We are a start-up building motorised prosthetic hands, and our first units must be in users' hands this year.
We need a right hand for adults of smaller build, to fit on our existing wrist unit.

1. Ten hands a year. It sells as a premium product, so low mass and repairability count for more than unit cost.
2. Five digits. At most 225 mm from wrist face to longest fingertip. The palm, without the thumb and its ball, is at most 95 mm wide and 35 mm thick. Everything but the battery fits inside.
3. At most 450 g.
4. Carries 2 kg in a whole-hand grip, for ten minutes at a stretch.
5. Closes fully within 1 s.
6. Pinches with at least 5 N at a fingertip, briefly.
7. The grip follows the object's shape without the wearer steering each finger. The thumb can stay clear while the fingers hook a handle.
8. If power fails, the hand lets go.
9. Fits the wrist unit: four M3 screws on a 25 mm circle, spaced 20 mm across and 15 mm high, around a pilot that needs an opening 10 mm wide and 12 mm high. The hand also drives the wrist unit's motor, which draws 1.3 A at stall.
10. Runs from 12 V behind a 5 A fuse in the forearm. Commands come by serial line or short-range radio.
11. Our grasping software needs a picture and a distance reading from the palm side. The wearer needs a small colour screen on the back.
12. Dry indoor use, every day.
13. A damaged finger can be replaced with hand tools while the palm is kept.
14. Our maker is a small printing and machining shop. There is no budget for steel moulds, and one technician assembles each hand.

## Design

**What 2 kg asks of four fingers**

In a whole-hand grip the knuckles stand at about 45° and the load rests on the middle pads, 46.5 mm from the middle finger's knuckle. That asks 19.6 N × 46.5 mm = 0.91 N m of four knuckles, or 0.23 N m each. The same grip must close within 1 s, so torque and speed compete for one small motor.

**Two motors, and who shares them**

| Choice | Taken | Rejected, and why |
|---|---|---|
| Motors | Two: thumb, fingers | Five at 84 g are 420 g of the 450 g. One cannot leave the thumb clear of a hooked handle. |
| Sharing the pull | Two floating sliders with pulleys | Rocker bars must give 22.3 mm between fingers. At 45° tilt each is 32 mm long. Two abreast take 64 mm of the palm's width, against 28 mm for the sliders' lanes. |
| Holding | Motor current | A self-locking worm runs cool but stays shut when power fails. |
| Opening | A spring in each joint | Return tendons need power to open the hand. |

Each gearmotor is a 12 V coreless motor, 22 mm across, with a 23:1 planetary gearhead. It gives 0.12 N m rated and 0.35 N m peak, and turns at up to 340 rpm. The tendon winds at 4.2 mm radius, so it pulls 120 / 4.2 = 29 N rated and 83 N peak.

Closing four fingers winds in 87 mm, or 3.3 turns, which takes 0.58 s at full speed. Twice the reduction would take 1.17 s and miss the target.

The thumb's drive lies across the palm behind the knuckles. The fingers' drive lies along the little-finger side, and the differential fills the space beside it.

**Letting a blocked finger stop**

The motor tendon runs round an entry pulley, the first slider, a fixed pulley and the second slider, and ends on the housing. Each slider's other pulley carries one tendon to two fingers: index with middle, ring with little. A finger that meets the object leaves its travel to the others. The sliders need 22.3 and 21.4 mm and have 24.4 mm.

A pulley bears two falls of 83 N, or 167 N. Its 693 ball bearing is rated at 180 N static.

**A tendon lever that grows as the finger bends**

At the knuckle the tendon crosses two 2 mm steel pins, one on each side of the axle. On the wider fingers its lever grows from 6.1 mm straight to 10.3 mm at 45° and 12.7 mm shut. At the middle joint it lies on a pulley at 4.2 mm. That is 0.4 of the knuckle's lever in a pinch, which keeps the pads flat.

| Joint at 45° | Rated torque less spring | Asked |
|---|---|---|
| Index, middle, ring knuckle | 0.26 N m | 0.23 |
| Little knuckle | 0.24 N m | 0.23 |
| Finger middle joint | 0.10 N m | 0.08 |
| Thumb base | 0.30 N m (0.94 peak) | 0.34 briefly, for 5 N at 68 mm |
| Thumb middle joint | 0.10 N m (0.33 peak) | 0.18 briefly, for 5 N at 35 mm |

The knuckle should lead, so that fingers reach round an object before they curl. A knuckle spring starts at 14 N mm on a 6.1 mm lever, which asks 2.3 N of the tendon. A middle spring starts at 13.5 N mm on 4.2 mm and asks 3.2 N, so it waits.

Each joint is a tongue in a fork on a 3 mm steel axle. Two flanged ball bearings sit in the tongue with the spring between them. Knuckle bearings stand 9.8 mm apart (7.8 mm in the little finger), those of the middle joints 8.4 mm. On the four fingers the joint nearest the tip is rigid, bent 20°, which saves four moving joints.

**Palm and cover as one box**

The wrist screws into four M3 inserts, two in the palm and two in the cover's end wall. With 2 kg held 145 mm out, an upper insert is pulled with about 19.6 × 145 / 15 / 2 = 95 N, if the lower pair is taken as the pivot.

The cover must therefore carry load. Two tapered tenons wedge into the palm and take an estimated 220 N on two faces of 4.5 × 2.6 mm, about 9 MPa. Three screws only hold the cover down.

The middle and ring forks are a separate block. Less than 3 mm lies between the index and middle knuckles, so an 18.5 mm axle could not be pushed in sideways in a one-piece palm.

**What ten hands a year makes sensible**

| Pieces | Material | Process, and what it asks |
|---|---|---|
| Palm, knuckle block, cover, 10 links | PA12 | Sintered. Channels need slots to blow out powder. |
| Differential housing, lid, 2 sliders | PA12 | Sintered; pin holes drilled |
| 5 grip pads | Silicone | Cast, then glued over a printed core |
| 10 axles | Stainless steel 303 | Turned, knurled, ground |
| 10 spring arbors | Acetal | Turned |
| 10 torsion springs | Spring steel | Coiled |
| 2 spools, 6 pulleys | Aluminium 6061-T6 | Turned. Each pulley is made in one chucking, so its groove runs true. |
| 2 motor plates | Aluminium 6061-T6 | Milled |
| Display seat and cushion | Foam | Cut from sheet |
| Controller board | FR4 | Etched and soldered |

A sintered print holds no press fit. Seats for bearings and axles are printed 0.1 mm over size, drilled 0.1 mm further and bonded with epoxy.

Gearmotors, bearings, steel pins, display, cover glass, camera, distance sensor, radio module, connectors, screws and inserts are bought.

**Cords, leads and the screen**

Tendons are 0.4 mm polyethylene cord. Those to the digits run through the palm in PTFE liners, 1 mm inside and 2 mm outside, bent to 7 mm radius at the least.

The controller board lies on the differential's lid and has three motor bridges, one for the wrist unit. Three motors at stall and the electronics draw 4.5 A, inside the 5 A fuse. Each motor has a six-way ribbon with a keyed plug.

The camera and distance sensor look out beside the thumb. The display sits under a sealed pane, between a foam seat and a foam cushion that takes up the prints' scatter.

**Building it, and getting back in**

1. Set inserts, sensors, liners and guide pins in the palm.
2. Build the digits. The middle and ring fingers go on their block first.
3. Lower in the open differential, reeve the tendons, set their length at the screws in the outer links, and close the lid.
4. Fit the thumb drive and the board. Push in the supply, sensor and camera connections, then fit the finger drive.
5. Lay in the display and fit the cover.

For service, the cover lifts off after its three screws and the upper two wrist screws. The hand stays on the lower two, and the display folds aside on its tail. An axle has a threaded end, so it can be warmed and drawn out. For the middle or ring finger the knuckle block comes out first. Reeving a new finger tendon means removing the board, the finger drive and the lid, which is the price of so full a palm.

**Against the brief**

| Need | Verdict |
|---|---|
| Ten a year, no steel moulds | Met: printed, cast, turned and milled pieces |
| Length, palm | Met: 202 mm of 225; about 84 × 30 mm of 95 × 35, with everything but the battery inside |
| 450 g | Met: 377 g |
| Carry 2 kg | To be tested. At 45° the knuckles hold 1.0 N m against 0.91 without counting friction. Straight fingers hold only 1.4 kg, and 2 kg needs about 30° of bend: ask the buyer whether wider objects must be carried. The wrist inserts need a pull test. |
| Ten minutes | To be tested. A motor turns 0.47² × 9.3 = 2 W into heat. Its case is estimated to reach 70 °C after 15 minutes, when the firmware eases the current. That can drop the load, so the hand warns its wearer at 60 °C. The test must also show that the palm's outside stays safe to touch. |
| Close in 1 s | To be tested: 0.58 s at full speed, about 0.7 s with the run-up |
| 5 N pinch | To be tested with the middle joint on its stop: about 9 N at peak, 7 N if the liners take a quarter of the pull. Missed with that joint bent: it may fall to about 4 N. Before release, the fingers' middle joints need a larger tendon pulley than the model has, more room round it, and stiffer springs so that the knuckle still leads. With these, the sliders' travel must still shut every finger, and a bent finger must pinch with 5 N. |
| Follows shape, thumb free | Met by the differential and the second motor. Friction and weight may part free fingers by 25 to 40°. |
| Lets go without power | To be tested. The shut knuckles' springs pull 4.5 N × 4.2 mm = 19 N mm on the spool, and only 7 N mm as the little finger nears its open end (1.7 N), less the liners' friction. That must turn the gearmotor back. If it does not, the springs must be stiffer and the 2 kg sum redone. |
| Wrist, supply, commands | Met: the given bolt pattern and opening, 4.5 A, serial line and radio. The pilot may reach 4 mm in, and the wrist motor's lead must come through it; the buyer has yet to confirm that the wrist unit allows both. |
| Picture, distance, screen | Met: 1.3 megapixel camera and time-of-flight sensor on the palm side, 1.5 inch colour display on the back |
| Dry indoor use | To be tested: the joints have no seals, and the life of cords and springs needs a cycle test |
| Finger replaceable | To be tested: drawing a bonded axle |
| Premium cost | Not costed |
| First units this year, one technician | Not shown: delivery times, assembly hours and the time for the open changes must be worked out |

The weakest point is a sideways knock. About 20 N on the middle fingertip gives 20 × 59 / 8.4 = 140 N on a middle-joint bearing rated at 112 N, and 20 × 90 / 9.8 = 184 N on a knuckle bearing rated at 180 N, so a hard blow can dent their races. Larger knuckle bearings do not fit in fingers this wide. This stays open: before release both joints need stronger bearings in the same room, such as plain bronze bushes, and the buyer must say what side load a finger has to survive.

design.py (build123d, millimetres) builds the pieces and their assembly, and ends with product, the parts list, where each made piece names the folder of its shop programs. Its other words: bodies: what moves as one, the first standing still; joins: how the copies of a body hold; joints: a tree, each at 0 in the pose drawn; stops: copies that meet at the end of a range; couples: gears, screws, belts and cables; springs: their two ends; cables: drawn only; order: each copy with the way it comes from, and how far; show: about six seconds of the product at work; stands: false if it is held, hung or bolted down; mounted: what a wall, door or bench holds; beside: lies by the product; yearly: how many are made in a year; spec: the ratings, loads, sizes and flows of such a product; drives: what moves each axis; tools: tool points with their payload. Part 1 of 3:

FILE: design.py
"""Tendon-driven prosthetic hand: five digits, ten joints, two gearmotors and a pulley differential in the palm."""

import math
from collections import namedtuple
from functools import cache

from build123d import *


# The hand's own frame: x = 0 at the wrist, fingers toward -x, thumb side -y, z = 0 through the motor axes.
LIFT = 110
HAND = Pos(0, 0, LIFT)
UP = (Align.CENTER, Align.CENTER, Align.MIN)
DOWN = (Align.CENTER, Align.CENTER, Align.MAX)
FAR = 60

# ---- Digits ----
# at: the base joint. lengths: proximal, middle and tip segment. widths and heights: at the base, middle and last joint.
# bend: the rigid last joint. anchor: the tendon screw, from the middle joint. axle: the length of both axles.
Digit = namedtuple("Digit", "at heading pitch lengths widths heights bend anchor axle")
DIGITS = {
    "Index": Digit((-103, -26.5, -2), 181, 0, (27.5, 28, 27.5), (19.5, 19, 17.5), (17, 16, 15), 20, 20.5, 18.5),
    "Middle": Digit((-110, -4.3, -2), 178, 0, (30.5, 32, 29), (19.5, 19, 17.5), (17, 16, 15), 20, 23.5, 18.5),
    "Ring": Digit((-106, 16, -2), 173, 0, (27, 31, 29), (18.5, 18.5, 17), (17, 16, 15), 20, 22, 18.5),
    "Little": Digit((-97, 33, -2), 167, 0, (20.5, 23.5, 28), (16, 16, 15), (16, 15, 14), 20, 17, 15.5),
    "Thumb": Digit((-39, -31.3, -40), -27, 90, (33, 12, 23), (22, 22, 20), (20, 19, 17), 2, 18, 20),
}
FINGERS = ["Index", "Middle", "Ring", "Little"]
FULLNESS, SAG, WAIST = 2.6, 0.5, 0.4
# The fingertip, in shares of its length, width and height: (along, width, underside, back).
TIP = [(0.3, 1.03, -0.58, 0.46), (0.55, 1, -0.52, 0.45), (0.75, 0.89, -0.39, 0.43), (0.88, 0.69, -0.24, 0.39), (0.96, 0.43, -0.08, 0.32), (1, 0.12, 0.1, 0.2)]
SWELL, SWELL_L, SWELL_FOOT = 0.5, 5.5, (0.14, 1, -0.49, 0.46)  # the knuckle of a finger's rigid last joint, and the fold in front of it
CREASES, CREASE_D, CREASE_DEPTH = [(-2.4, -12), (0, 6)], 1.2, 0.3  # on both its flanks: (x from that joint, lean)
NAIL = [(0.58, 0.37), (1.02, 0.33)]
PAD_EDGE = [(0.05, -0.31), (0.17, 0), (0.32, 0.12), (0.5, 0.01), (0.75, -0.06), (1.05, -0.03)]
PAD_START, PAD_SLICE, PAD_WALL, PAD_REACH = 11, 2.3, 2.2, 30
CORE_FROM, CORE_W, CORE_H = 8, 9, 4  # a proximal link is hollow from here to its fork

# ---- Joints ----
FLEXION = 90
TONGUE_W, TONGUE_R, CHEEK_R, STOP_H, SIDE_GAP = 9.4, 6.1, 5.4, 2.4, 0.3
CHEEK_TOP_X, CHEEK_GAP, LEAST_WALL = 3, 0.5, 0.8
AXLE_D, LEAD_IN, PRINT_GAP = 3, 0.3, 0.3
SHANK_D, KNURL_D, KNURL_L = AXLE_D - 0.01, AXLE_D + 0.04, 2  # a push fit in the bearings, and a knurl that keys the glue in the cheek
PULLER_D, PULLER_PITCH, PULLER_L, PULLER_DRILL, PULLER_DEPTH = 1.6, 0.35, 3, 1.25, 4.2  # a thread to draw an axle out by, once it is warmed
# A print holds no press fit, so bearings, axles and pins are bonded with epoxy. A seat is printed 0.1 over size and drilled 0.1 over that:
# the drill clears one that came out small, the glue fills one that came out large, and the bond line is 0.1 to 0.18 either way
GLUE_PLAY, DRILL_STOCK, SEAT_EDGE = 0.1, 0.1, 0.2
PIN_HOLE_D = AXLE_D + GLUE_PLAY
Bearing = namedtuple("Bearing", "d w race flange_d flange_w")
F683, F693 = Bearing(7, 2, 4.3, 8.1, 0.5), Bearing(8, 3, 5.4, 9.5, 0.7)  # static ratings 112 and 180 N
EYE_R, FLANGE_GAP = 5.3, 0.25
# y: the middle of the coils. preload: degrees. A knuckle's spring stiffens faster than the tendon's lever grows, so that the differential shares its travel:
# from straight to shut a knuckle asks 2.3 to 4.5 N of its tendon (palm up 3.7 to 4.5), and the middle joint 3.2 to 6.4 N
Spring = namedtuple("Spring", "wire coils pitch y preload")
BASE_SPRING, LITTLE_SPRING, MIDDLE_SPRING = Spring(0.8, 6, 0.84, 0, 30), Spring(0.7, 5, 0.74, 0, 30), Spring(0.6, 6, 0.64, -0.75, 90)  # 27.1, 18.9 and 8.6 N mm a radian
SPRING_R, SPRING_LEG = 3.9, 8.5
SPRING_GRADE = "music wire EN 10270-1 DH, 2300 MPa"
SPRING_SLOT_R, LEG_PLAY, LEG_SEAT_L, LEG_POCKET_L = 4.8, 0.5, 1.2, SPRING_LEG + 1
LIP_L, LIP_W, LIP_GAP = 2.6, 1.4, 0.15  # the lip in the tongue that keeps the spring wound until the joint is pinned
ARBOR_D, ARBOR_BORE, ARBOR_L, LITTLE_ARBOR_L = 6.4, 3.1, 5.9, 4.6
COLLAR_D, COLLAR_W, COLLAR_ROOT_D, COLLAR_GROOVE_W = 9.2, 1.4, 8, 0.6  # the collar of a middle joint's arbor is its pulley
# eye_w: the tongue's width round its bearings, under the cheeks. slot_w: the spring's slot. tooth: the fork's stop reaches down into that slot.
Joint = namedtuple("Joint", "bearing eye_w slot_w spring tooth")
MIDDLE_JOINT = Joint(F683, TONGUE_W, 6.1, MIDDLE_SPRING, False)
BASE_JOINTS = dict.fromkeys(DIGITS, Joint(F693, 11.4, 6.3, BASE_SPRING, True)) | {"Little": Joint(F693, TONGUE_W, 5, LITTLE_SPRING, True)}

# ---- The tendon's way through a digit: in one plane over the guide pins, and from the pulley on in the collar's, beside the spring ----
TENDON_D, TENDON_Y, COLLAR_Y = 0.4, 1.95, (ARBOR_L - COLLAR_W) / 2
# It crosses the base joint over two steel pins, (x, y, z) behind and before the axle: a finger's lever is about 6 mm straight, 10 at 45 degrees and 12 shut.
# At the middle joint it lies on the pulley, at 4.2 mm: 0.4 of the base joint's lever in a pinch, so that the pads stay flat.
GUIDES = {name: [(-11.5, 1, -8.2), (13, 1, -6.4)] for name in FINGERS} | {"Little": [(-11.5, 1, -8.2), (10, 1, -5.8)], "Thumb": [(-13, TENDON_Y, -9.7), (14, 1, -7.1)]}
GUIDE_D, GUIDE_L, GUIDE_EDGE, GUIDE_PLAY = 2, 6, 0.2, 0.2  # each is pushed into a trough from the joint's side, and glued
GUIDE_R, COLLAR_R = (GUIDE_D + TENDON_D) / 2, (COLLAR_ROOT_D + TENDON_D) / 2
SLIT_W, SLIT_BACK, SLIT_ROOF, SLIT_MOUTH_Z, TENDON_WAY_D = 1.6, 2.6, 2.2, -5, 2.4
HORN_AT, HORN_R = (7.3, -1.2), 2.5  # the round in the outer link that the tendon lies on without sliding
# The tendon takes one turn round its screw, is drawn to length up through the well, clamped, and knotted in the chamber
ANCHOR_D, ANCHOR_Z, ANCHOR_WAY_D, CHAMBER_D, CHAMBER_H = 4.2, 0, 2, 6.5, 4
LINER_D, LINER_BORE, LINER_STRAIGHT, LINER_SETBACK, CHANNEL_D = 2, 1, 1, 1.8, 2.6
FLARE, FLARE_LIP, FLARE_ROOM = 0.7, 0.2, 9

# ---- Screws and inserts ----
M2, M2_CLEAR, M2_HEAD_ROOM, CAP_HEAD_D, CAP_HEAD_H, SUNK_HEAD_D = 2, 2.4, 4.4, 3.8, 2, 4.5
INSERT_D, INSERT_L, LONG_INSERT_L, INSERT_SPARE, BOSS_D = 3, 3, 4, 0.8, 6
INSERT_HOLE_L = INSERT_L + INSERT_SPARE
WRIST_INSERT_D, WRIST_INSERT_L = 4, 5

# ---- Palm skin: rings of 18 points, each from the thumb side round by the wrist, from the back of the hand down into the thumb's mound ----
RIM_Z, RIM_ROUND, LEDGE_Z, PALM_WALL, COVER_WALL = -3, 0.6, 4, 2, 1.5
CROWN = [(-38, -18), (-24, -18), (-14, -16), (-8, -12), (-6, -3), (-8, 8), (-14, 14), (-26, 17), (-44, 19), (-62, 20), (-73, 19), (-79, 15), (-81, 7), (-81, -3), (-80, -12), (-77, -17), (-69, -19), (-54, -19)]
SHOULDER = [(-38, -32), (-20, -32), (-2, -31), (8, -22), (11, -3), (8, 16), (-3, 24), (-23, 26), (-44, 28), (-64, 29), (-80, 32), (-87, 25), (-91, 11), (-92, -3), (-90, -19), (-87, -32), (-77, -33), (-57, -31)]
FLANK = [(-38, -38), (-19, -36), (0, -34), (12, -25), (15, -3), (12, 19), (-1, 26), (-22, 29), (-44, 34), (-65, 39), (-84, 41), (-95, 32), (-101, 15), (-104, -3), (-101, -22), (-94, -36), (-80, -42), (-58, -40)]
CROWN_Z = 14.5
BACK = [[(x, y, z) for x, y in ring] for ring, z in ((CROWN, CROWN_Z), (SHOULDER, CROWN_Z - 0.1), (FLANK, 6), (FLANK, RIM_Z))]
UNDERSIDE = [
    [(-38, -38, -9), (-20, -36, -9), (-1, -33, -11), (10, -23, -12), (13, -3, -13), (10, 17, -13), (-2, 25, -13), (-22, 28, -13), (-44, 33, -12), (-65, 37, -12), (-83, 39, -13), (-94, 31, -14), (-100, 14, -14), (-102, -3, -14), (-99, -21, -14), (-92, -34, -13), (-78, -39, -11), (-57, -40, -9)],
    [(-38, -39, -15), (-22, -36, -15), (-7, -30, -15), (2, -20, -16), (4, -6, -15), (1, 8, -15), (-9, 16, -15), (-25, 20, -15), (-44, 24, -15), (-63, 27, -15), (-78, 28, -15), (-87, 22, -15), (-92, 11, -15), (-93, -3, -15), (-91, -17, -15), (-83, -29, -15), (-69, -35, -15), (-53, -39, -15)],
    [(-38, -40, -21), (-27, -37, -21), (-17, -32, -21), (-11, -24, -20), (-10, -15, -18), (-13, -7, -16), (-20, -2, -15), (-29, 1, -15), (-40, 2, -14), (-50, 1, -14), (-58, -2, -14), (-64, -7, -14), (-67, -13, -14), (-68, -19, -15), (-67, -25, -16), (-63, -31, -17), (-57, -36, -19), (-48, -39, -21)],
    [(-39, -41, -28), (-32, -40, -28), (-26, -36, -28), (-22, -31, -28), (-21, -26, -27), (-23, -21, -26), (-26, -18, -25), (-31, -16, -24), (-36, -15, -23), (-41, -16, -23), (-45, -17, -23), (-49, -20, -23), (-52, -23, -23), (-54, -27, -24), (-54, -31, -25), (-53, -35, -26), (-50, -39, -27), (-45, -41, -28)],
]
THUMB_NECK, MOUND_FLOOR = [(-34, 1.08), (-39, 1)], (-29, 0.8)  # (z, share of the thumb's oval)
THUMB_ROOT_Z = -25  # the mound is solid below it
THUMB_SEAM, SEAM_D = [(-4, -1), (-4, 0), (-4, 1), (-3, 2), (-1, 3)], 0.6  # where the mound meets the thumb's outer cheek: (ring, point) of the skin
# Knuckles, behind their joint: (x, wider toward the little finger, wider toward the thumb, deeper, higher).
KNUCKLES = {
    "Index": [(-23, -1, -1, 0, 1), (-14, 2, 3.5, 2, 3.5), (-7, 1.5, 2, 1, 1.7)],
    "Middle": [(-22, 2, 2, 0, 2.5), (-14, 4, 4, 2, 4.3), (-7, 2, 2, 1, 2)],
    "Ring": [(-22, 0, 2, 0, 2.5), (-14, 3, 4, 2, 4), (-7, 1.5, 2, 1, 2.2)],
    "Little": [(-24, -1.5, 0, -1, -1), (-14, 2.5, 2, 1, 2.5), (-7, 1.2, 1.5, 1, 1.5)],
}
WRIST_X, WRIST_Y, WRIST_R, WRIST_SLOPE = 2, -4, 16, 23
WRIST_NOTCH_W, WRIST_PILOT = 13, (10, 12)  # the palm's notch, and the window that the cover leaves of it for the wrist unit's pilot
WRIST_BOLTS = [(WRIST_Y + side * 10, level * 7.5) for level in (-1, 1) for side in (-1, 1)]  # (y, z) of four M3 inserts on a circle of 25
WRIST_WALL_T, WRIST_WALL_W = 5.6, 30

# ---- Where the cover meets the palm ----
COVER_EDGE = [(-91, -48), (-94.5, -34), (-98.7, -16), (-99.8, -4), (-98, 12), (-94.5, 24), (-88.5, 39), (-84, 48)]
BAY_X = -92.5
LEDGE_EDGE = [(-88.7, -48), (-88.7, -34), (-91.2, -24), (BAY_X, -16), (BAY_X, 24.5)]
CORNER_WALL, CORNER_ROUND = [(-87.2, 27.6), (-79, 35.5), (-65, 37.2)], 13
COVER_SCREW_L, INSERT_SINK = 12, 1
RIM_SCREWS, LEDGE_SCREW = [(-64, -36), (-65.5, 33.5)], (-95.5, 4)
# Palm and cover carry the hand as one box. 2 kg pulls the cover toward the wrist with up to 220 N: two tenons take that, at 9 MPa, and the screws only hold them down
TENONS = [(-34.1, -36.7), (27, 29.6)]  # (y of the inner face, y of the outer face)
TENON_X, TENON_L, TENON_FOOT, TENON_TAPER, TENON_GRIP, TENON_ROOT_TOP = -53, 12, -10.5, 10, 0.05, 2  # wedges, which sit without play either way
TENON_TOE = TENON_L / 2 - (RIM_Z - TENON_FOOT) * math.tan(math.radians(TENON_TAPER))
MORTISE_TOP, MORTISE_END_X, MORTISE_PLAY = -6, -41, 0.2
JAMB_L, JAMB_FOOT, JAMB_PLAY = 4, PRINT_GAP - WRIST_PILOT[1] / 2, 0.1  # the cover's two jambs reach down into the palm's notch, and line up the bolt circle
COVER_LIES_AT, COVER_SCREWS_AT = (-24, 63), [(-104 + 12 * k, 111) for k in range(3)]

# ---- Knuckle block of the middle and ring finger ----
BLOCK_SIDES = [(BAY_X + 1, -15.6), (-125, -15.6), (-125, 29), (-100, 25.2), (BAY_X + 1, 23.8)]
BLOCK_LEDGE = [(-104, -20), (-80, -20), (-80, 32), (-94.8, 32), (-94.8, 6.5), (-104, 6.5)]
NOSE_FROM, NOSE_TO = -14, -4.6  # under each of its forks a nose of the palm holds the liner and the guide pin
BLOCK_FLOOR, BLOCK_STEP = -9.5, 0.7
BLOCK_RELIEFS = ((-106, -101.4, -16.7, -15.6), (-103, -98, 24.6, 25.6))  # no feather edge is left beside the block
BLOCK_SCREW, BLOCK_SCREW_Z = (-95.5, -11.3), -1
KNUCKLE_SCREWS, KNUCKLE_SCREW_Z, KNUCKLE_SCREW_L = [(-101, -11.8), (-101, 3)], -7.3, 8  # from below, against the grip's tilt

# ---- Drives: z along the shaft from the gearhead's face, y up ----
DRIVES = {"Thumb": Plane((-80.7, -24, 0), (1, 0, 0), (0, -1, 0)).location, "Finger": Plane((-16.5, 14.3, 0), (0, 1, 0), (1, 0, 0)).location}
MOTOR_D, MOTOR_L, GEAR_D, GEAR_L, GEAR_SEAM = 22, 24.2, 20, 24, 13.3
PILOT_D, PILOT_L, SHAFT_D, SHAFT_L, SHAFT_IN, SHAFT_FLAT = 11, 1.5, 4, 14, 8, 1.5
FACE_PITCH_D, FACE_THREAD_L, CASE_SCREW_AT, CASE_SCREW_TURN = 15.5, 4, 1.9, -3
SPOOL_EDGE = 0.2
FACE_HOLE = FACE_PITCH_D / 2 * math.sin(math.radians(45))
SPOOL_D, DRUM_D, FLANGE_W, DRUM_W, HUB_W, SPOOL_GAP = 15, 8, 0.8, 3, 5.4, 3.2
SPOOL_L = FLANGE_W + DRUM_W + HUB_W
SET_SCREW_D, SET_SCREW_L, SET_SCREW_AT = 3, 5, SPOOL_L - HUB_W / 2
KNOT_D, KNOT_DEPTH, KNOT_AT, DRILL_POINT = 3.5, 3, 4.8, 0.3
EYE_D, TAIL_HOLE_AT, TAIL_HOLE_TURN = 1.2, 4.7, 45
PLATE_T, PLATE_W, PLATE_TOP, PLATE_BOTTOM, FOOT_L, FOOT_TOP = 1.2, 16.4, -2.5, -11.9, 4.8, -6.6
PLATE_HOLE_D, SADDLE_D, FOOT_HOLLOW_D = 2.2, PILOT_D + 0.2, GEAR_D + 0.4
FOOT_HOLE_X, FOOT_HOLE_Z, FOOT_SCREW_Y, FOOT_SCREW_L = 6.2, -FOOT_L / 2, -13.7, 5
SPOOL_ROOM_R, SPOOL_ROOM_L = 7.9, 13
BAY_FLOOR, BAY_BACK_X, BAY_END_Y, RIB_X = -4.5, -69.2, CORNER_WALL[0][1], -67.7  # the thumb drive's bay

# ---- Differential ----
DIFF_TOP, LID_T, DIFF_FLOOR, DIFF_BOTTOM = -1.5, 1.3, -9.4, -10.6
TENDON_Z = -6.1
PIN_X, PIN_YS, PIN_L, LOBE_R = -11.5, (0.5, -17.5), 10, 6.1
LID_HOLE_D = AXLE_D + 0.05  # drilled to a slip fit on the fixed pins, and not glued
DIFF_END_X, DIFF_BACK_Y, DIFF_FRONT_Y, DIFF_WRIST_X = -62.5, -1.7, -33.8, PIN_X + LOBE_R
DIFF_EDGE = [(DIFF_WRIST_X, PIN_YS[0] + LOBE_R), (DIFF_WRIST_X, -19), (-8.3, -32.3), (-33, DIFF_FRONT_Y), (-58.5, DIFF_FRONT_Y), (DIFF_END_X, -31.5), (DIFF_END_X, DIFF_BACK_Y), (PIN_X, DIFF_BACK_Y), (PIN_X, PIN_YS[0] + LOBE_R)]
DIFF_TAB = (3, -5, 2.2, -4)  # length, from y, to y, top
LANE_YS, LANE_W, LANE_FROM, LANE_TO = (-8.5, -25.5), 10.8, -61.3, -15.5
PULLEY_D, PULLEY_PITCH_D, PULLEY_W, GROOVE_D, PULLEY_ROOM_D, PULLEY_ROOM_H = 10, 9.4, 3, 1, 10.5, 3.6
PULLEY_BEARING_D, PULLEY_RACE_D = 8, 5.4  # 693, 3 x 8 x 3: its static rating of 180 N bears the 167 N of a stall
RING_BOSS_D, RING_BOSS_H = 5, 0.25  # on each side of a pulley a boss meets the inner ring alone
PULLEY_SEAT_D = PULLEY_BEARING_D + 0.02  # room for retaining compound
GUIDE_REACH, GUIDE_NOSE_W = 6, 5.5  # the lid's plug over the guide pulley bears on the rib between the lanes
SLIDER_L, SLIDER_W, SLIDER_H, SLIDER_PINS, SLIDER_PIN_L, SLIDER_FLOAT = 20.4, 10.2, 6, 10.3, 6, 1
SLIDER_X = LANE_FROM + SLIDER_FLOAT + SLIDER_L / 2
SLIDER_STROKE = LANE_TO - SLIDER_X - SLIDER_L / 2
DIFF_SCREWS, DIFF_SCREW_L = [(-23, -17), (-55, -17)], 12
DIFF_POCKET = (26, 3.4)  # in the rib between the two screws
TENDON_HOLE_D, RIB_T, TENDON_NOTCH = 1.2, 1.6, (10.5, 12, 9)  # the notch leads from the finger spool to the entry pulley
DEAD_END, LOOP_ROOM_D, LOOP_ROOM_H = (-11.5, -29.2, TENDON_Z), 4.4, 1.6  # the motor tendon's loop on its pin
TENDON_YS = dict(zip(("Little", "Ring", "Middle", "Index"), (y + side * PULLEY_PITCH_D / 2 for y in LANE_YS for side in (1, -1))))
# The liners bend to 7 mm at the least
LINER_WAYS = {
    "Index": [(-70.8, -28.5, -7), (-78.3, -27.5, -9.8)],
    "Middle": [(-68.3, -19.5, -6.8), (-74, -13.9, -10.6), (-77.9, -11, -12.2)],
    "Ring": [(-75.3, -8.5, -11.3), (-80.5, -1, -12.5), (-86.6, 10.1, -11.7)],
    "Little": [(-68.2, -2.6, -7.2), (-71.1, 0.8, -9.5), (-71.5, 22.2, -12.1), (-76.2, 26.5, -11.8)],
    "Thumb": [(-67.6, -32.7, -9.1), (-63.3, -32.4, -12.7), (-50.9, -26.4, -17.1)],
}
LINER_SLOPES = dict.fromkeys(DIGITS, 15) | {"Ring": 25}  # at which a liner rises to its guide pin
# Slots down into the channels, (from, to) along them: the powder is blown out and the liner is helped along through them
CLEAN_OUTS, CLEAN_OUT_W = {"Index": [(11, 14.5)], "Middle": [(7, 12), (28, 33)], "Ring": [(6, 11), (23, 29), (28, 34)], "Little": [(5, 10), (21, 26), (29, 34)], "Thumb": [(17, 25)]}, 2.2
LINER_BED = (RIB_X - 1, DIFF_END_X, -45, 1.5, -40, -3.4)
THUMB_LINER_RIB = [(RIB_X - 1, -45), (-53, -45), (-53, -32), (-43, -28), (-43, -22.3), (-49, -22.3), (DIFF_END_X - 1, -28.5), (RIB_X - 1, -28.5)]
THUMB_LINER_MOUTH, THUMB_LINER_HEADING = (-71.1, -31, -4.5), Vector(0.6, -0.3, -0.8).normalized()

# ---- Board, display and sensors ----
BOARD_X, BOARD_Y, BOARD_Z, BOARD_L, BOARD_W, BOARD_T, BOARD_R = -67.4, -33.3, 0.8, 52.4, 30, 1.2, 1.5
BOARD_TOP = BOARD_Z + BOARD_T
BOARD_SCREWS, BOARD_HOLE_D, POST_D = [(-59.5, -6), (-35.8, -10.3)], 2.2, 5.4
BOARD_PEG, PEG_D, PEG_HOLE_D, BOARD_REST, REST_D = (-17.1, -31.2), 1.7, 2, (-58, -31.5), 2.6
# Sockets on the board: (x, y, turn). Their rows of contacts run along their own X.
HEADERS = {"wrist motor": (-17.9, -23.5, 90), "user interface": (-17.9, -10.9, 90), "thumb motor": (-64.4, -14.9, 90), "finger motor": (-57, -14.9, 90)}
HEADER_L, HEADER_W, HEADER_BASE, HEADER_POST, HEADER_H, RIBBON_PITCH, RIBBON_T = 12.2, 4.6, 1.5, 1.6, 6.2, 1.27, 0.9
PLUG_H, PLUG_LIP, PLUG_GRIP, WIRE_D = 5, 1.2, 0.04, 0.9
CODE_POST_W, PLUG_PLAY = 2.8, 0.05  # one post of a header is narrow, and the plug's ear fills the room beside it
MOTOR_LEADS = ["wrist motor", "thumb motor", "finger motor"]
SENSOR_SOCKETS, SENSOR_SOCKET = {use: (-29.9 + 6.3 * k, -5.5, 0) for use, k in (("distance", 0), ("spare", 1), ("second spare", -1))}, (6, 4.2, 2.9)
KEY_W, KEY_H = 0.8, 0.4  # a rib in one corner of a socket's mouth
TOP_SOCKETS = {"button": (-63.3, -30.2, 0), "muscle": (-64.4, -24.4, 0), "debug": (-54, -30.6, 0)}
SMALL_SOCKET, LONG_SOCKET, SOCKET_CAP = (5.4, 4.8, 4), (10, 4.4, 3.4), 5.4
DISPLAY_SOCKET_AT, DISPLAY_SOCKET = (-48.3, -24.3, 0), (20.5, 2.8, 3.2)
CAMERA_SOCKET_AT, CAMERA_SOCKET = (-47.8, -6, 0), (15, 4.4, 1.2)
SUPPLY_SOCKET_AT, SUPPLY_SOCKET = (-27.2, -6.2, 0), (11.8, 5.6, 2)
RADIO_AT, RADIO, SHIELD, SHIELD_Y = (-27.7, -24.1, 0), (10, 18.2, 0.8), (7.6, 13, 1.5), 2
MEANDER_LEGS, MEANDER_PITCH, MEANDER_H, MEANDER_TRACK = 8, 1.1, 2.8, 0.4
DISPLAY_AT, DISPLAY_W, DISPLAY_T = (-47.3, -0.2, 11.6), 34, 1.6
TAIL_W, TAIL_T, TAIL_R, TONGUE_OF_TAIL, TAIL_IN = 27, 0.3, 5, 15.5, 2
TAIL_LEVEL = 0.3  # over the glass's underside
# The display lies in a frame of the cover, behind a sealed pane. A foam cushion on the differential's lid holds its edges against a foam seat; with the cover off it folds aside on its tail
PANE_W, PANE_T, PANE_R, PANE_Z, PANE_PLAY = 39, 0.7, 1, 13.6, 0.3
GLASS_PLAY, FRAME_W, FRAME_Z, TAIL_ROOF_Z = 0.6, 42.6, 10.9, 12.6  # under a hard press the frame lands on the finger drive before the glass does
ROOF_RIB_T, ROOF_RIB_Z = 2, 9.3  # one on each side of the frame, from wall to wall
SEAT_W, SEAT_WINDOW, SEAT_T, FOAM_R = 34.4, 30, 0.5, 1
CUSHION_T, CUSHION_SQUEEZE = 3, 1  # it takes up the prints' scatter of 0.4 either way
BRIDGE_SPAN, BRIDGE_W, BRIDGE_T = 14, 5.6, 1.6
BRIDGE_L, BRIDGE_AT = BRIDGE_SPAN + 2 * BRIDGE_T, (CAMERA_SOCKET_AT[0], -0.1, DISPLAY_AT[2] - CUSHION_T + CUSHION_SQUEEZE)
CAMERA_AT, CAMERA_W, CAMERA_T, LENS_D, LENS_L = (CAMERA_SOCKET_AT[0], -3.5, -14), 8.2, 2.8, 6.8, 2.4
RANGER_AT, RANGER_BOARD, RANGER_CHIP = (-30.5, -3.5, -14.6), (9, 7, 1), (4.9, 2.5, 1.6)
WRIST_SOCKET, WRIST_SOCKET_Z, SUPPLY_PITCH, SUPPLY_WIRE_D = (11, 6.5, 4.2), -11.4, 2, 1.3


# ---- Skins ----
def smooth(rows, count):
    """Rows of numbers at even steps, on curves that pass through the given rows and never overshoot them."""
    steps = [math.dist(a, b) for a, b in zip(rows, rows[1:])]
    rates = [[(v - u) / h for u, v in zip(a, b)] for a, b, h in zip(rows, rows[1:], steps)]
    slopes = [rates[0], *([2 * p * q / (p + q) if p * q > 0 else 0 for p, q in zip(a, b)] for a, b in zip(rates, rates[1:])), rates[-1]]
    out = []
    for i in range(count):
        s, k = i * sum(steps) / (count - 1), 0
        while k < len(steps) - 1 and s > steps[k]:
            s, k = s - steps[k], k + 1
        t, h = s / steps[k], steps[k]
        out.append([(1 + 2 * t) * (1 - t) ** 2 * a + t * (1 - t) ** 2 * h * p + t * t * (3 - 2 * t) * b + t * t * (t - 1) * h * q for a, b, p, q in zip(rows[k], rows[k + 1], slopes[k], slopes[k + 1])])
    return out


def faired(rings):
    """Rings of points with their corners cut twice, so that what is lofted through them flows."""
    rings = [[Vector(p) for p in ring] for ring in rings]
    for _ in range(2):
        between = [[(p + q) / 2 for p, q in zip(a, b)] for a, b in zip(rings, rings[1:])]
        eased = [[(p + q * 6 + r) / 8 for p, q, r in zip(a, b, c)] for a, b, c in zip(rings, rings[1:], rings[2:])]
        rings = [rings[0], *(ring for pair in zip(between, [*eased, rings[-1]]) for ring in pair)]
    return rings


def oval(half_w, half_h, turn):
    """The point of a digit's full oval that lies at the angle turn from its side."""
    c, s = math.cos(math.radians(turn)), math.sin(math.radians(turn))
    r = (abs(c) ** FULLNESS + abs(s) ** FULLNESS) ** (-1 / FULLNESS)
    return half_w * r * c, half_h * r * s


def loop(points):
    """A closed smooth outline through the points, in three arcs."""
    ring, step = [Vector(p) for p in points] * 2, len(points) // 3
    ways = [(ring[k + 1] - ring[k - 1]) / 2 for k in range(len(points) + 1)]
    return Wire([Edge.make_spline(ring[k : k + step + 1], [ways[k], ways[k + step]], parameters=list(range(step + 1)), scale=False) for k in range(0, len(points), step)])


def limb(rows, count):
    """A smooth solid along X through rows (x, y0, y1, z0, z1)."""
    wires = []
    for x, y0, y1, z0, z1 in smooth(rows, count):
        spots = [oval((y1 - y0) / 2, (z1 - z0) / 2, turn) for turn in range(-90, 270, 20)]
        wires.append(loop([(x, (y0 + y1) / 2 + y, (z0 + z1) / 2 + z) for y, z in spots]))
    return Solid.make_loft(wires)


def row(x, width, height):
    return (x, -width / 2, width / 2, -SAG - height / 2, -SAG + height / 2)


def base_frame(name):
    """The base joint of a digit: X along the digit, Y along the axle, Z toward its back."""
    d = DIGITS[name]
    return Pos(d.at) * Rot(0, 0, d.heading) * Rot(0, d.pitch, 0)


def middle_frame(name):
    return base_frame(name) * Pos(DIGITS[name].lengths[0], 0, 0)


def on_tip(name, along, high):
    """(x, z) in the outer link of a place on the fingertip, given in shares of its length and height."""
    d = DIGITS[name]
    bend = math.radians(d.bend)
    return d.lengths[1] + along * d.lengths[2] * math.cos(bend), high * d.heights[2] / math.cos(bend) - along * d.lengths[2] * math.sin(bend) - SAG


def tip_rows(name, wall=0, shares=TIP):
    rows = []
    for along, wide, low, high in shares:
        (x, z0), (_, z1), half = on_tip(name, along, low), on_tip(name, along, high), wide * DIGITS[name].widths[2] / 2
        rows.append((x, wall - half, half - wall, z0 + wall, z1 - wall))
    return rows


def proximal_skin(name):
    d = DIGITS[name]
    length, (w0, w1, _), (h0, h1, _) = d.lengths[0], d.widths, d.heights
    return limb([row(-7, w0, h0), row(2, w0, h0), row(length * 0.55, (w0 + w1) / 2 - WAIST, (h0 + h1) / 2 - WAIST), row(length, w1, h1), row(length + 7, w1 - WAIST, h1 - WAIST)], 8)


@cache
def outer_skin(name):
    d = DIGITS[name]
    length, (_, w1, w2), (_, h1, h2) = d.lengths[1], d.widths, d.heights
    swell = (length, -(w2 + SWELL) / 2, (w2 + SWELL) / 2, -SAG - h2 / 2, -SAG + h2 / 2 + SWELL)
    last_joint = [row(length - SWELL_L, w2, h2), swell, *tip_rows(name, 0, [SWELL_FOOT])] if name in FINGERS else [row(length, w2, h2)]
    return limb([row(-7, w1, h1), row(1, w1, h1), row(length * 0.65, (w1 + 2 * w2) / 3, (h1 + 2 * h2) / 3 - WAIST), *last_joint, *tip_rows(name)], 36 if name in FINGERS else 26)


def knuckle_skin(name):
    w, h = DIGITS[name].widths[0], DIGITS[name].heights[0]
    rows = [(x, -w / 2 - far, w / 2 + near, -SAG - h / 2 - deep, -SAG + h / 2 + high) for x, far, near, deep, high in KNUCKLES[name]]
    return limb([*rows, row(0, w, h), row(7, w - WAIST, h - WAIST)], 12).moved(base_frame(name))


def thumb_ring(z, share):
    """The thumb's own oval as a ring of the palm skin."""
    d = DIGITS["Thumb"]
    spots = [oval(d.heights[0] / 2 * share, d.widths[0] / 2 * share, 360 * k / len(FLANK) - 90 - d.heading) for k in range(len(FLANK))]
    return [Vector(*d.at[:2], z) + Vector(across - SAG, along).rotate(Axis.Z, d.heading) for across, along in spots]


def skin_rings():
    return faired([*BACK, *UNDERSIDE, *(thumb_ring(*neck) for neck in THUMB_NECK)])


@cache
def palm_room(wall):
    """The room that lies one wall inside the palm's skin."""
    rings, inner = skin_rings(), []
    for before, ring, after in zip(rings, rings[1:], rings[2:]):
        if min(p.Z for p in ring) > MOUND_FLOOR[0] + wall:
            outward = [(before[k] - after[k]).cross(ring[k - 1] - ring[(k + 1) % len(ring)]).normalized() for k in range(len(ring))]
            inner.append([p - n * wall for p, n in zip(ring, outward)])
    top = [p - Vector(0, 0, wall) for p in rings[0]]
    return Solid.make_loft([loop(ring) for ring in [top, *inner, thumb_ring(*MOUND_FLOOR)]])


def wrist_cut(wall=0):
    """All that lies beyond the round wrist face and its cone."""
    axis = Axis((0, WRIST_Y, 0), (1, 0, 0))
    with BuildPart() as cut:
        with BuildSketch(Plane.XZ.shift_origin((WRIST_X - wall, 0, 0)).offset(-WRIST_Y)):
            Polygon((0, 0), (25, 0), (25, WRIST_R + 30), (-30 * math.tan(math.radians(WRIST_SLOPE)), WRIST_R + 30), (0, WRIST_R), align=None)
        revolve(axis=axis)
    return cut.part


# ---- What every joint takes from its two links; X is toward the fingertip ----
def cheek_outline(height, gap):
    """A cheek: round about the axle below, and a flatter arc above, up to the digit's back."""
    r, top = CHEEK_R + gap, (CHEEK_TOP_X + gap, height / 2 - 1)
    with BuildSketch() as outline:
        with BuildLine():
            lower = CenterArc((0, 0), r, 180, 180)
            TangentArc((r, 0), top, tangent=(0, 1))
            Polyline(top, (top[0] - 3, top[1] + 5), (-r, top[1] + 5), lower @ 0)
        make_face()
    return outline.sketch


def tongue_radius(height):
    """As much as the stop on the digit's back leaves."""
    return min(max(height / 2 - STOP_H, CHEEK_R), TONGUE_R)


def leg_top(joint):
    """The face that a spring's leg bears on."""
    return SPRING_R + joint.spring.wire / 2


def relief(radius, reach):
    """Room in a cheek for a round that slides in from the front. It runs out below, where it would leave a mere skin."""
    with BuildSketch() as room:
        Circle(radius)
        Rectangle(reach, 2 * radius, align=(Align.MIN, Align.CENTER))
        if radius > CHEEK_R - LEAST_WALL:
            Polygon((0, 0), (-reach, -reach), (reach, -reach), (reach, 0), align=None)
    return room.sketch


@cache
def fork_cut(joint, height, far=14, near=14):
    """Leaves two cheeks, relieved for the tongue's eyes and the bearings' flanges, and a bridge, with a face at 45 degrees that ends the bend. A ramp leads the spring's leg into its pocket."""
    reach, pocket, top = height / 2 + 3, tongue_radius(height) + SIDE_GAP, leg_top(joint)
    with BuildSketch() as opening:
        Polygon((0, 0), (-reach, -reach), (-reach, -2 * reach), (reach, -2 * reach), (reach, reach), (0, reach), align=None)
    with BuildPart() as cut:
        with BuildSketch(Plane.XZ.offset(far)):
            add(opening.sketch)
            add(cheek_outline(height, 0), mode=Mode.SUBTRACT)
        extrude(amount=-far - near)
        with BuildSketch(Plane.XZ):
            add(opening.sketch)
            Circle(pocket)
        extrude(amount=TONGUE_W / 2 + SIDE_GAP, both=True)
        if joint.eye_w > TONGUE_W:
            with BuildSketch(Plane.XZ):
                add(relief(EYE_R + SIDE_GAP, reach))
            extrude(amount=joint.eye_w / 2 + SIDE_GAP, both=True)
        with BuildSketch(Plane.XZ):
            add(relief(joint.bearing.flange_d / 2 + FLANGE_GAP, reach))
        extrude(amount=joint.eye_w / 2 + joint.bearing.flange_w + SIDE_GAP, both=True)
        with BuildSketch(Plane.XZ):
            floor = top - joint.spring.wire - LEG_PLAY
            Polygon((0, floor), (0, pocket - SIDE_GAP), (LEG_SEAT_L - SPRING_LEG, top), (-LEG_POCKET_L, top), (-LEG_POCKET_L, floor), align=None)
        extrude(amount=joint.slot_w / 2, both=True)
        if joint.tooth:
            add(block(-reach, 0, LIP_W + SIDE_GAP - joint.slot_w / 2, joint.slot_w / 2 - SIDE_GAP, SPRING_SLOT_R, reach), mode=Mode.SUBTRACT)
    return cut.part


@cache
def tongue_cut(joint, height):
    """Leaves a round tongue with a square stop on its back, one bore for two flanged bearings, and between them the spring's slot with its lip."""
    reach, top, seat, end = height / 2 + 4, leg_top(joint), (joint.bearing.d + GLUE_PLAY) / 2, joint.eye_w / 2
    behind = [(0, 0), (0, reach), (-reach, reach), (-reach, -reach), (reach, -reach)]
    with BuildPart() as cut:
        with BuildSketch(Plane.XZ):
            Polygon(*behind, align=None)
            Circle(SPRING_SLOT_R)
        extrude(amount=joint.slot_w / 2, both=True)
        with Locations((0, -joint.slot_w / 2, top + LIP_GAP)):
            Box(2 * LIP_L, LIP_W, reach, align=(Align.CENTER, Align.MIN, Align.MIN), mode=Mode.SUBTRACT)
        with BuildSketch(Plane.XZ):
            Polygon(*behind, align=None)
            Circle(tongue_radius(height), mode=Mode.SUBTRACT)
        extrude(amount=reach, both=True)
        for side in (1, -1):
            with BuildSketch(Plane.XZ.offset(side * TONGUE_W / 2)):
                Polygon(*behind, align=None)
                add(cheek_outline(height, CHEEK_GAP))
            extrude(amount=side * (reach - TONGUE_W / 2))
            if joint.eye_w > TONGUE_W:  # an eye on each side, with a web forward to the link
                with BuildSketch(Plane.XZ.offset(side * TONGUE_W / 2)):
                    Circle(EYE_R)
                    Polygon((0, 0), (reach, -reach), (reach, EYE_R), (0, EYE_R), align=None)
                extrude(amount=side * (end - TONGUE_W / 2), mode=Mode.SUBTRACT)
        with Locations((0, 0, top)):
            Box(LEG_POCKET_L, joint.slot_w, joint.spring.wire + LEG_PLAY, align=(Align.MIN, Align.CENTER, Align.MAX))
        with BuildSketch(Plane.XY):
            half = [(seat, end - SEAT_EDGE), (seat + 2 * SEAT_EDGE, end + SEAT_EDGE), (0, end + SEAT_EDGE)]
            Polygon(*[(r, -y) for r, y in reversed(half)], *half, align=None)
        revolve(axis=Axis.Y)
    return cut.part


def rod(start, end, diameter):
    """A round hole or pin from one point to another."""
    start, end = Vector(start), Vector(end)
    return Solid.make_cylinder(diameter / 2, (end - start).length, Plane(start, z_dir=end - start))


@cache
def axle_hole(width):
    """Through both cheeks, with a lead-in at each side."""
    with BuildPart() as hole:
        with BuildSketch(Plane.XY):
            half = [(PIN_HOLE_D / 2, width / 2 - 2 * LEAD_IN), (PIN_HOLE_D / 2 + LEAD_IN, width / 2 - LEAD_IN), (PIN_HOLE_D / 2 + LEAD_IN, width / 2 + 0.8), (0, width / 2 + 0.8)]
            Polygon(*[(r, -y) for r, y in reversed(half)], *half, align=None)
        revolve(axis=Axis.Y)
    return hole.part


def prism(points, z0, z1):
    with BuildPart() as part:
        with BuildSketch(Plane.XY.offset(z0)):
            Polygon(*points, align=None)
        extrude(amount=z1 - z0, dir=(0, 0, 1))
    return part.part


def block(x0, x1, y0, y1, z0, z1):
    return Solid.make_box(x1 - x0, y1 - y0, z1 - z0, Plane((x0, y0, z0)))


def spot(frame, *at):
    return (frame * Pos(*at)).position


def mouth(at, inward):
    """The end of a liner: Z runs into it."""
    return Plane(at, z_dir=inward).location


@cache
def flare_seat():
    """The cone that a liner's flare lies in, and the way out from it."""
    r = LINER_D / 2 + FLARE + FLARE_LIP / 2
    with BuildPart() as seat:
        with BuildSketch(Plane.XZ):
            Polygon((0, -FLARE_ROOM), (r, -FLARE_ROOM), (r, FLARE_LIP / 2), (LINER_D / 2, FLARE_LIP + FLARE), (0, FLARE_LIP + FLARE), align=None)
        revolve(axis=Axis.Z)
    return seat.part


def taut(one, other):
    """A tendon from one round (x, z, r) to the next; r is less than 0 where it passes under. Gives its two ends and its slope."""
    (x0, z0, r0), (x1, z1, r1) = one, other
    slope = math.atan2(z1 - z0, x1 - x0) + math.asin((r1 - r0) / math.hypot(x1 - x0, z1 - z0))
    return *(Vector(x - r * math.sin(slope), TENDON_Y, z + r * math.cos(slope)) for x, z, r in (one, other)), math.degrees(slope)


def rounds(name):
    """What a straight digit's tendon lies on, from the base joint: two guide pins, the pulley, the horn, and the floor under the screw."""
    d = DIGITS[name]
    pins = [(x, z, GUIDE_R) for x, _, z in GUIDES[name]]
    return [*pins, (d.lengths[0], 0, -COLLAR_R), (d.lengths[0] + HORN_AT[0], HORN_AT[1], HORN_R + TENDON_D / 2), (d.lengths[0] + d.anchor, ANCHOR_Z, TENDON_D / 2)]


def bent(point, angle):
    """A point of a link when its joint is bent."""
    return Vector(point).rotate(Axis.Y, angle)


def tendon_travel(name):
    """What it takes to shut both joints of a digit."""
    behind, before = (Vector(x, 0, z) for x, _, z in GUIDES[name])
    return round((before - behind).length - (bent(before, FLEXION) - behind).length + (COLLAR_R - GUIDE_R) * math.radians(FLEXION), 1)


def guide_seat(name, k):
    """The trough of the pin behind (0) or before (1) a base joint, and the slit that the tendon swings in."""
    x, y, z = GUIDES[name][k]
    side = math.copysign(1, x)
    shut = bent(GUIDES[name][1 - k], -side * FLEXION)
    with BuildPart() as seat:
        with BuildSketch(Plane.XZ.offset(-y)):
            open_end = side * (-z - GUIDE_R)
            with Locations(((x + open_end) / 2, z)):
                SlotCenterToCenter(abs(x - open_end), GUIDE_D + GUIDE_PLAY)
        extrude(amount=GUIDE_L / 2 + GUIDE_PLAY, both=True)
        with BuildSketch(Plane.XZ.offset(-TENDON_Y)):
            back = x + side * SLIT_BACK
            Polygon((x, z), (back, z), (back, z + SLIT_ROOF), (0, SLIT_MOUTH_Z), (0, shut.Z), (shut.X, shut.Z), align=None)
        extrude(amount=SLIT_W / 2, both=True)
    return seat.part


# ---- Digits ----
def proximal_link(name):
    d = DIGITS[name]
    start, end, _ = taut(*rounds(name)[1:3])
    with BuildPart() as link:
        add(proximal_skin(name))
        add(tongue_cut(BASE_JOINTS[name], d.heights[0]), mode=Mode.SUBTRACT)
        with Locations((d.lengths[0], 0, 0)):
            add(fork_cut(MIDDLE_JOINT, d.heights[1]), mode=Mode.SUBTRACT)
            add(axle_hole(d.widths[1]), mode=Mode.SUBTRACT)
        with BuildSketch(Plane.YZ.offset(CORE_FROM)):
            SlotOverall(CORE_W, CORE_H)
        extrude(amount=d.lengths[0] - CORE_FROM, mode=Mode.SUBTRACT)
        add(guide_seat(name, 1), mode=Mode.SUBTRACT)
        add(rod(start + (end - start).normalized() * GUIDE_D, end, TENDON_WAY_D), mode=Mode.SUBTRACT)
    return link.part


def anchor_way(name):
    """In the outer link: where the tendon leaves the horn, and where it meets its screw."""
    start, end, _ = taut(*rounds(name)[3:])
    joint = Vector(DIGITS[name].lengths[0], 0, 0)
    return Vector(start.X, COLLAR_Y, start.Z) - joint, Vector(end.X, (M2 + TENDON_D) / 2, end.Z) - joint


def pad_zone(name):
    """The palm side of the middle segment and of the fingertip."""
    d = DIGITS[name]
    glue_z, edge = -SAG - d.heights[2] / 2 + PAD_SLICE, [on_tip(name, *point) for point in PAD_EDGE]
    start = [(PAD_START - 5, glue_z - 5), (PAD_START, glue_z)] if d.lengths[1] > d.anchor else [(edge[0][0] - 5, edge[0][1] - 5)]
    with BuildPart() as zone:
        with BuildSketch(Plane.XZ):
            with BuildLine():
                Spline(*edge)
                Polyline(edge[-1], (edge[-1][0], -PAD_REACH), (start[0][0], -PAD_REACH), *start, edge[0])
            make_face()
        extrude(amount=PAD_REACH, both=True)
    return zone.part


@cache
def pad_room(name):
    """The pad's zone less the printed core that the pad wraps."""
    d = DIGITS[name]
    root = row(d.lengths[1] - 2, d.widths[2] - 2 * PAD_WALL, d.heights[2] - 3 * PAD_WALL)
    with BuildPart() as room:
        add(pad_zone(name))
        add(limb([root, *tip_rows(name, PAD_WALL)[:4]], 9), mode=Mode.SUBTRACT)
    return room.part


def outer_link(name):
    d = DIGITS[name]
    (x0, z0), (x1, z1) = (on_tip(name, *point) for point in NAIL)
    start, end = anchor_way(name)
    way, horn_x = (end - start).normalized(), HORN_AT[0]
    with BuildPart() as link:
        add(outer_skin(name))
        add(tongue_cut(MIDDLE_JOINT, d.heights[1]), mode=Mode.SUBTRACT)
        add(pad_room(name), mode=Mode.SUBTRACT)
        with BuildSketch(Plane.XZ):
            Polygon((x0, z0), (x1, z1), (x1, z0 + 4), (x0, z0 + 4), align=None)
        extrude(amount=12, both=True, mode=Mode.SUBTRACT)
        if name in FINGERS:
            flank = (d.widths[2] + SWELL + CREASE_D) / 2 - CREASE_DEPTH
            with Locations(*[Pos(d.lengths[1] + x, side * (flank + x * SWELL / SWELL_L / 2), -SAG) * Rot(0, lean, 0) for x, lean in CREASES for side in (1, -1)]):
                Cylinder(CREASE_D / 2, d.heights[2], mode=Mode.SUBTRACT)
        with Locations((d.anchor, 0, ANCHOR_Z)):
            Cylinder(ANCHOR_D / 2, 15, align=UP, mode=Mode.SUBTRACT)
            Cylinder(CHAMBER_D / 2, CHAMBER_H, align=UP, mode=Mode.SUBTRACT)
            Cylinder(INSERT_D / 2, INSERT_HOLE_L, align=DOWN, mode=Mode.SUBTRACT)
        # The tendon's slit, with the horn left standing across it, and its way on to the chamber
        with BuildSketch(Plane.XZ.offset(-COLLAR_Y)):
            far, top = horn_x + HORN_R + 1, leg_top(MIDDLE_JOINT)
            Polygon((0, -d.heights[1]), (horn_x, -d.heights[1]), (horn_x, ANCHOR_Z), (far, ANCHOR_Z), (far, top), (0, top), align=None)
            with Locations(HORN_AT):
                Circle(HORN_R, mode=Mode.SUBTRACT)
        extrude(amount=SLIT_W / 2, both=True, mode=Mode.SUBTRACT)
        add(rod(start + way * HORN_R, end - way * ANCHOR_D / 2, ANCHOR_WAY_D), mode=Mode.SUBTRACT)
    return link.part


def pad(name):
    with BuildPart() as part:
        add(outer_skin(name))
        add(pad_room(name), mode=Mode.INTERSECT)
    return part.part


def make_index_proximal_link():
    return proximal_link("Index")


def make_middle_proximal_link():
    return proximal_link("Middle")

def make_ring_proximal_link():
    return proximal_link("Ring")


def make_little_proximal_link():
    return proximal_link("Little")


def make_thumb_proximal_link():
    return proximal_link("Thumb")


def make_index_outer_link():
    return outer_link("Index")


def make_middle_outer_link():
    return outer_link("Middle")


def make_ring_outer_link():
    return outer_link("Ring")


def make_little_outer_link():
    return outer_link("Little")


def make_thumb_outer_link():
    return outer_link("Thumb")


def make_index_pad():
    return pad("Index")


def make_middle_pad():
    return pad("Middle")


def make_ring_pad():
    return pad("Ring")


def make_little_pad():
    return pad("Little")


def make_thumb_pad():
    return pad("Thumb")


def spring_wire(spring):
    """A leg, the coils about Y, and a leg."""
    length = spring.coils * spring.pitch
    coil = Edge.make_helix(spring.pitch, length, SPRING_R).moved(Plane((0, -length / 2, 0), (0, 0, 1), (0, 1, 0)).location)
    leg = Vector(SPRING_LEG, 0, 0)
    return Wire([Edge.make_line(coil @ 0 - leg, coil @ 0), coil, Edge.make_line(coil @ 1, coil @ 1 + leg)])


def make_joint_spring(spring):
    """A torsion spring with a leg in each link; bending the joint winds it tighter."""
    return cord(spring_wire(spring), spring.wire, is_frenet=True)


def make_base_arbor(length):
    """It turns on a base joint's axle and carries the spring's coils."""
    with BuildPart() as arbor:
        Cylinder(ARBOR_D / 2, length)
        Hole(ARBOR_BORE / 2)
        chamfer(arbor.edges().filter_by(GeomType.CIRCLE), LEAD_IN)
    return arbor.part


def make_spring_arbor():
    """It turns on a middle joint's axle and carries the spring's coils; the tendon lies in its collar's groove."""
    r, bore, rim, root, end = ARBOR_D / 2, ARBOR_BORE / 2, COLLAR_D / 2, COLLAR_ROOT_D / 2, ARBOR_L / 2
    low, high = COLLAR_Y - COLLAR_GROOVE_W / 2, COLLAR_Y + COLLAR_GROOVE_W / 2
    with BuildPart() as arbor:
        with BuildSketch(Plane.XZ):
            outside = [(r - LEAD_IN, -end), (r, LEAD_IN - end), (r, end - COLLAR_W), (rim, end - COLLAR_W), (rim, low), (root, low), (root, high), (rim, high), (rim, end)]
            Polygon((bore + LEAD_IN, -end), *outside, (bore + LEAD_IN, end), (bore, end - LEAD_IN), (bore, LEAD_IN - end), align=None)
        revolve(axis=Axis.Z)
    return arbor.part


def make_axle(length):
    """A ground shank, and at z = length a knurled head with a thread to draw it out by."""
    r, head, bore = SHANK_D / 2, KNURL_D / 2, PULLER_D / 2
    with BuildPart() as axle:
        with BuildSketch(Plane.XZ):
            outside = [(r - LEAD_IN, 0), (r, LEAD_IN), (r, length - KNURL_L), (head, length - KNURL_L), (head, length - LEAD_IN), (head - LEAD_IN, length)]
            inside = [(bore, length), (bore, length - PULLER_L), (PULLER_DRILL / 2, length - PULLER_L), (PULLER_DRILL / 2, length - PULLER_DEPTH), (0, length - PULLER_DEPTH - DRILL_POINT * PULLER_DRILL)]
            Polygon((0, 0), *outside, *inside, align=None)
        revolve(axis=Axis.Z)
    return axle.part


def make_finger_axle():
    return make_axle(DIGITS["Index"].axle)


def make_little_finger_axle():
    return make_axle(DIGITS["Little"].axle)


def make_thumb_axle():
    return make_axle(DIGITS["Thumb"].axle)


# ---- Liners ----
def liner_ends(name):
    """The four points of a palm liner's two straight ends."""
    start, heading = (Vector(THUMB_LINER_MOUTH), THUMB_LINER_HEADING) if name == "Thumb" else (Vector(DIFF_END_X, TENDON_YS[name], TENDON_Z), Vector(-1, 0, 0))
    x, _, z = GUIDES[name][0]
    rising = base_frame(name) * Pos(x, TENDON_Y, z) * Rot(0, -LINER_SLOPES[name], 0)
    return start, start + heading * LINER_STRAIGHT, *(spot(rising, -LINER_SETBACK - run, 0, GUIDE_R) for run in (LINER_STRAIGHT, 0))


@cache
def liner_curve(name):
    a, b, c, d = liner_ends(name)
    return Edge.make_spline([b, *map(Vector, LINER_WAYS[name]), c], [(b - a).normalized(), (d - c).normalized()], scale=False)


def palm_mouths(name):
    """The flared ends of a palm liner. A finger's has one, which the differential shuts in; its plain end stands against the slit, short of the guide pin."""
    a, b, c, d = liner_ends(name)
    return [mouth(a, b - a), mouth(d, c - d)] if name == "Thumb" else [mouth(a, b - a)]


def liner_way(name, before=0, beyond=0):
    a, b, c, d = liner_ends(name)
    return Wire([Edge.make_line(a + (a - b).normalized() * before, b), liner_curve(name), Edge.make_line(c, d + (d - c).normalized() * beyond)])


def cord(way, diameter, is_frenet=False):
    with BuildPart() as part:
        with BuildSketch(Plane(way @ 0, z_dir=way % 0)):
            Circle(diameter / 2)
        sweep(path=way, is_frenet=is_frenet)
    return part.part


def clean_out(name, start, end):
    a, b = (liner_curve(name).position_at(along, PositionMode.LENGTH) for along in (start, end))
    with BuildPart() as slot:
        with BuildSketch(Plane((a + b) / 2, b - a, (b - a).cross(Vector(0, 0, 1)).cross(b - a))):
            Rectangle((b - a).length, CLEAN_OUT_W)
        extrude(amount=14, dir=(0, 0, 1))
    return slot.part


def channel(name):
    """What a tendon's way takes from the palm."""
    bore = cord(liner_way(name, *((0, 0) if name == "Thumb" else (1, PRINT_GAP))), CHANNEL_D)
    return [bore, *(flare_seat().moved(end) for end in palm_mouths(name)), *(clean_out(name, *span) for span in CLEAN_OUTS[name]), guide_seat(name, 0).moved(base_frame(name))]


def flared_tube(way, bore_way, mouths):
    r, bore = LINER_D / 2, LINER_BORE / 2
    with BuildPart() as flare:
        with BuildSketch(Plane.XZ):
            Polygon((0, 0), (r + FLARE, 0), (r + FLARE, FLARE_LIP), (bore, FLARE_LIP + FLARE + r - bore), (0, FLARE_LIP + FLARE + r - bore), align=None)
        revolve(axis=Axis.Z)
    with BuildPart() as liner:
        add(cord(way, LINER_D))
        with Locations(*mouths):
            add(flare.part)
            Cone(bore + FLARE, 0, bore + FLARE, align=UP, mode=Mode.SUBTRACT)
        add(cord(bore_way, LINER_BORE), mode=Mode.SUBTRACT)
    return liner.part


def make_palm_liner(name):
    return flared_tube(liner_way(name), liner_way(name, 1, 1), palm_mouths(name))


# ---- Palm, knuckle block and cover ----
@cache
def hand_body():
    """The whole palm as one solid, with its five forks."""
    with BuildPart() as body:
        add(Solid.make_loft([loop(ring) for ring in skin_rings()]))
        extrude(body.faces().filter_by(Plane.XY).sort_by(Axis.Z)[0], CHEEK_R + 3)
        add(wrist_cut(), mode=Mode.SUBTRACT)
        for name in FINGERS:
            add(knuckle_skin(name))
        for name, d in DIGITS.items():
            snug = d.widths[0] / 2 + CHEEK_GAP
            sides = {"Index": (snug, 16), "Little": (16, snug), "Thumb": (16, 16)}.get(name, (snug, snug))
            with Locations(base_frame(name)):
                add(fork_cut(BASE_JOINTS[name], d.heights[0], *sides), mode=Mode.SUBTRACT)
                add(axle_hole(d.widths[0]), mode=Mode.SUBTRACT)
    return body.part


def cover_zone(gap=0):
    """All that lies over the rim and over the ledge behind the knuckles."""
    with BuildPart() as zone:
        with BuildSketch(Plane.XY.offset(RIM_Z)):
            edge, corner = [(x + gap, y) for x, y in LEDGE_EDGE], [(x + gap, y - gap) for x, y in CORNER_WALL]
            with BuildLine():
                Polyline(*edge, corner[0])
                ThreePointArc(*corner)
                Polyline(corner[-1], (corner[-1][0], 48), (10, 48), (10, -48), edge[0])
            make_face()
        extrude(amount=25, dir=(0, 0, 1))
        with BuildSketch(Plane.XY.offset(LEDGE_Z)):
            with BuildLine():
                Spline(*[(x + gap, y) for x, y in COVER_EDGE])
                Polyline((COVER_EDGE[-1][0] + gap, 48), (9, 48), (9, -48), (COVER_EDGE[0][0] + gap, -48))
            make_face()
        extrude(amount=16, dir=(0, 0, 1))
        with BuildSketch(Plane.XZ.offset(-CORNER_WALL[0][1])):
            with Locations((CORNER_WALL[-1][0] - CORNER_ROUND - 0.5, RIM_Z)):
                Rectangle(CORNER_ROUND + 3, LEDGE_Z - RIM_Z + 2, align=(Align.MIN, Align.MIN))
                Ellipse(CORNER_ROUND + gap, LEDGE_Z - RIM_Z + 0.3 + gap, mode=Mode.SUBTRACT)
        extrude(amount=-18)
    return zone.part


def block_zone(gap=0):
    """The knuckle block's share of the palm: it lies on the ledge, and the tendons draw it against the ledge's front."""
    with BuildPart() as zone:
        with BuildSketch(Plane.XY.offset(BLOCK_FLOOR + gap)):
            Polygon(*BLOCK_SIDES, align=None)
            if gap:
                offset(amount=-gap, kind=Kind.INTERSECTION)
        extrude(amount=30, dir=(0, 0, 1))
        with BuildSketch(Plane.XY.offset(BLOCK_FLOOR)):
            Polygon(*[(x + gap, y) for x, y in BLOCK_LEDGE], align=None)
            if gap:
                offset(amount=gap, kind=Kind.INTERSECTION)
        extrude(amount=RIM_Z - BLOCK_FLOOR, dir=(0, 0, 1), mode=Mode.SUBTRACT)
        half = TONGUE_W / 2 + SIDE_GAP + gap
        for name in ("Middle", "Ring"):
            add(block(NOSE_FROM, NOSE_TO + gap, -half, half, BLOCK_FLOOR, RIM_Z - DIGITS[name].at[2]).moved(base_frame(name)), mode=Mode.SUBTRACT)
    return zone.part


def differential_outline(grow=0):
    with BuildSketch() as outline:
        Polygon(*reversed(DIFF_EDGE), align=None)
        with Locations((PIN_X, PIN_YS[0])):
            Circle(LOBE_R)
        if grow:
            offset(amount=grow)
    return outline.sketch


@cache
def sunk_screw_hole(depth):
    """For a countersunk M2 screw whose top is at z = 0, and for its key."""
    with BuildPart() as hole:
        Cylinder(SUNK_HEAD_D / 2 + 0.1, 8, align=UP)
        Cone(M2_CLEAR / 2, SUNK_HEAD_D / 2, (SUNK_HEAD_D - M2_CLEAR) / 2, align=DOWN)
        Cylinder(M2_CLEAR / 2, depth, align=DOWN)
    return hole.part


FOOT_SCREWS = [Pos(side * FOOT_HOLE_X, FOOT_SCREW_Y, FOOT_HOLE_Z) * Rot(90, 0, 0) for side in (1, -1)]


def spool_room():
    """Room for the motor plate, its screws' heads and the spool, in a drive's frame."""
    half = PLATE_W / 2 + PRINT_GAP
    with BuildPart() as room:
        add(block(-half, half, PLATE_BOTTOM, 14, -FOOT_L - PRINT_GAP, PLATE_T + PRINT_GAP))
        with BuildSketch(Plane.XY):
            with Locations((0, -FACE_HOLE - M2_HEAD_ROOM / 2)):
                RectangleRounded(2 * FACE_HOLE + M2_HEAD_ROOM, 22, M2_HEAD_ROOM / 2, align=(Align.CENTER, Align.MIN))
        extrude(amount=SPOOL_GAP)
        with BuildSketch(Plane.XY):
            Circle(SPOOL_ROOM_R)
            Rectangle(2 * SPOOL_ROOM_R, 14, align=(Align.CENTER, Align.MIN))
        extrude(amount=SPOOL_ROOM_L)
        with Locations(*FOOT_SCREWS):
            add(sunk_screw_hole(3))
    return room.part


def finger_cradle():
    """A pad under the finger drive's plate, and a rib under its motor, hollowed to the case."""
    with BuildPart() as rib:
        add(block(-9, 9, -16, -6, -46, -44))
        Cylinder(MOTOR_D / 2 + PRINT_GAP, 2 * FAR, mode=Mode.SUBTRACT)
        add(block(-10, 12, -16, PLATE_BOTTOM, -FOOT_L - 1.5, 1))
    return rib.part.moved(DRIVES["Finger"])
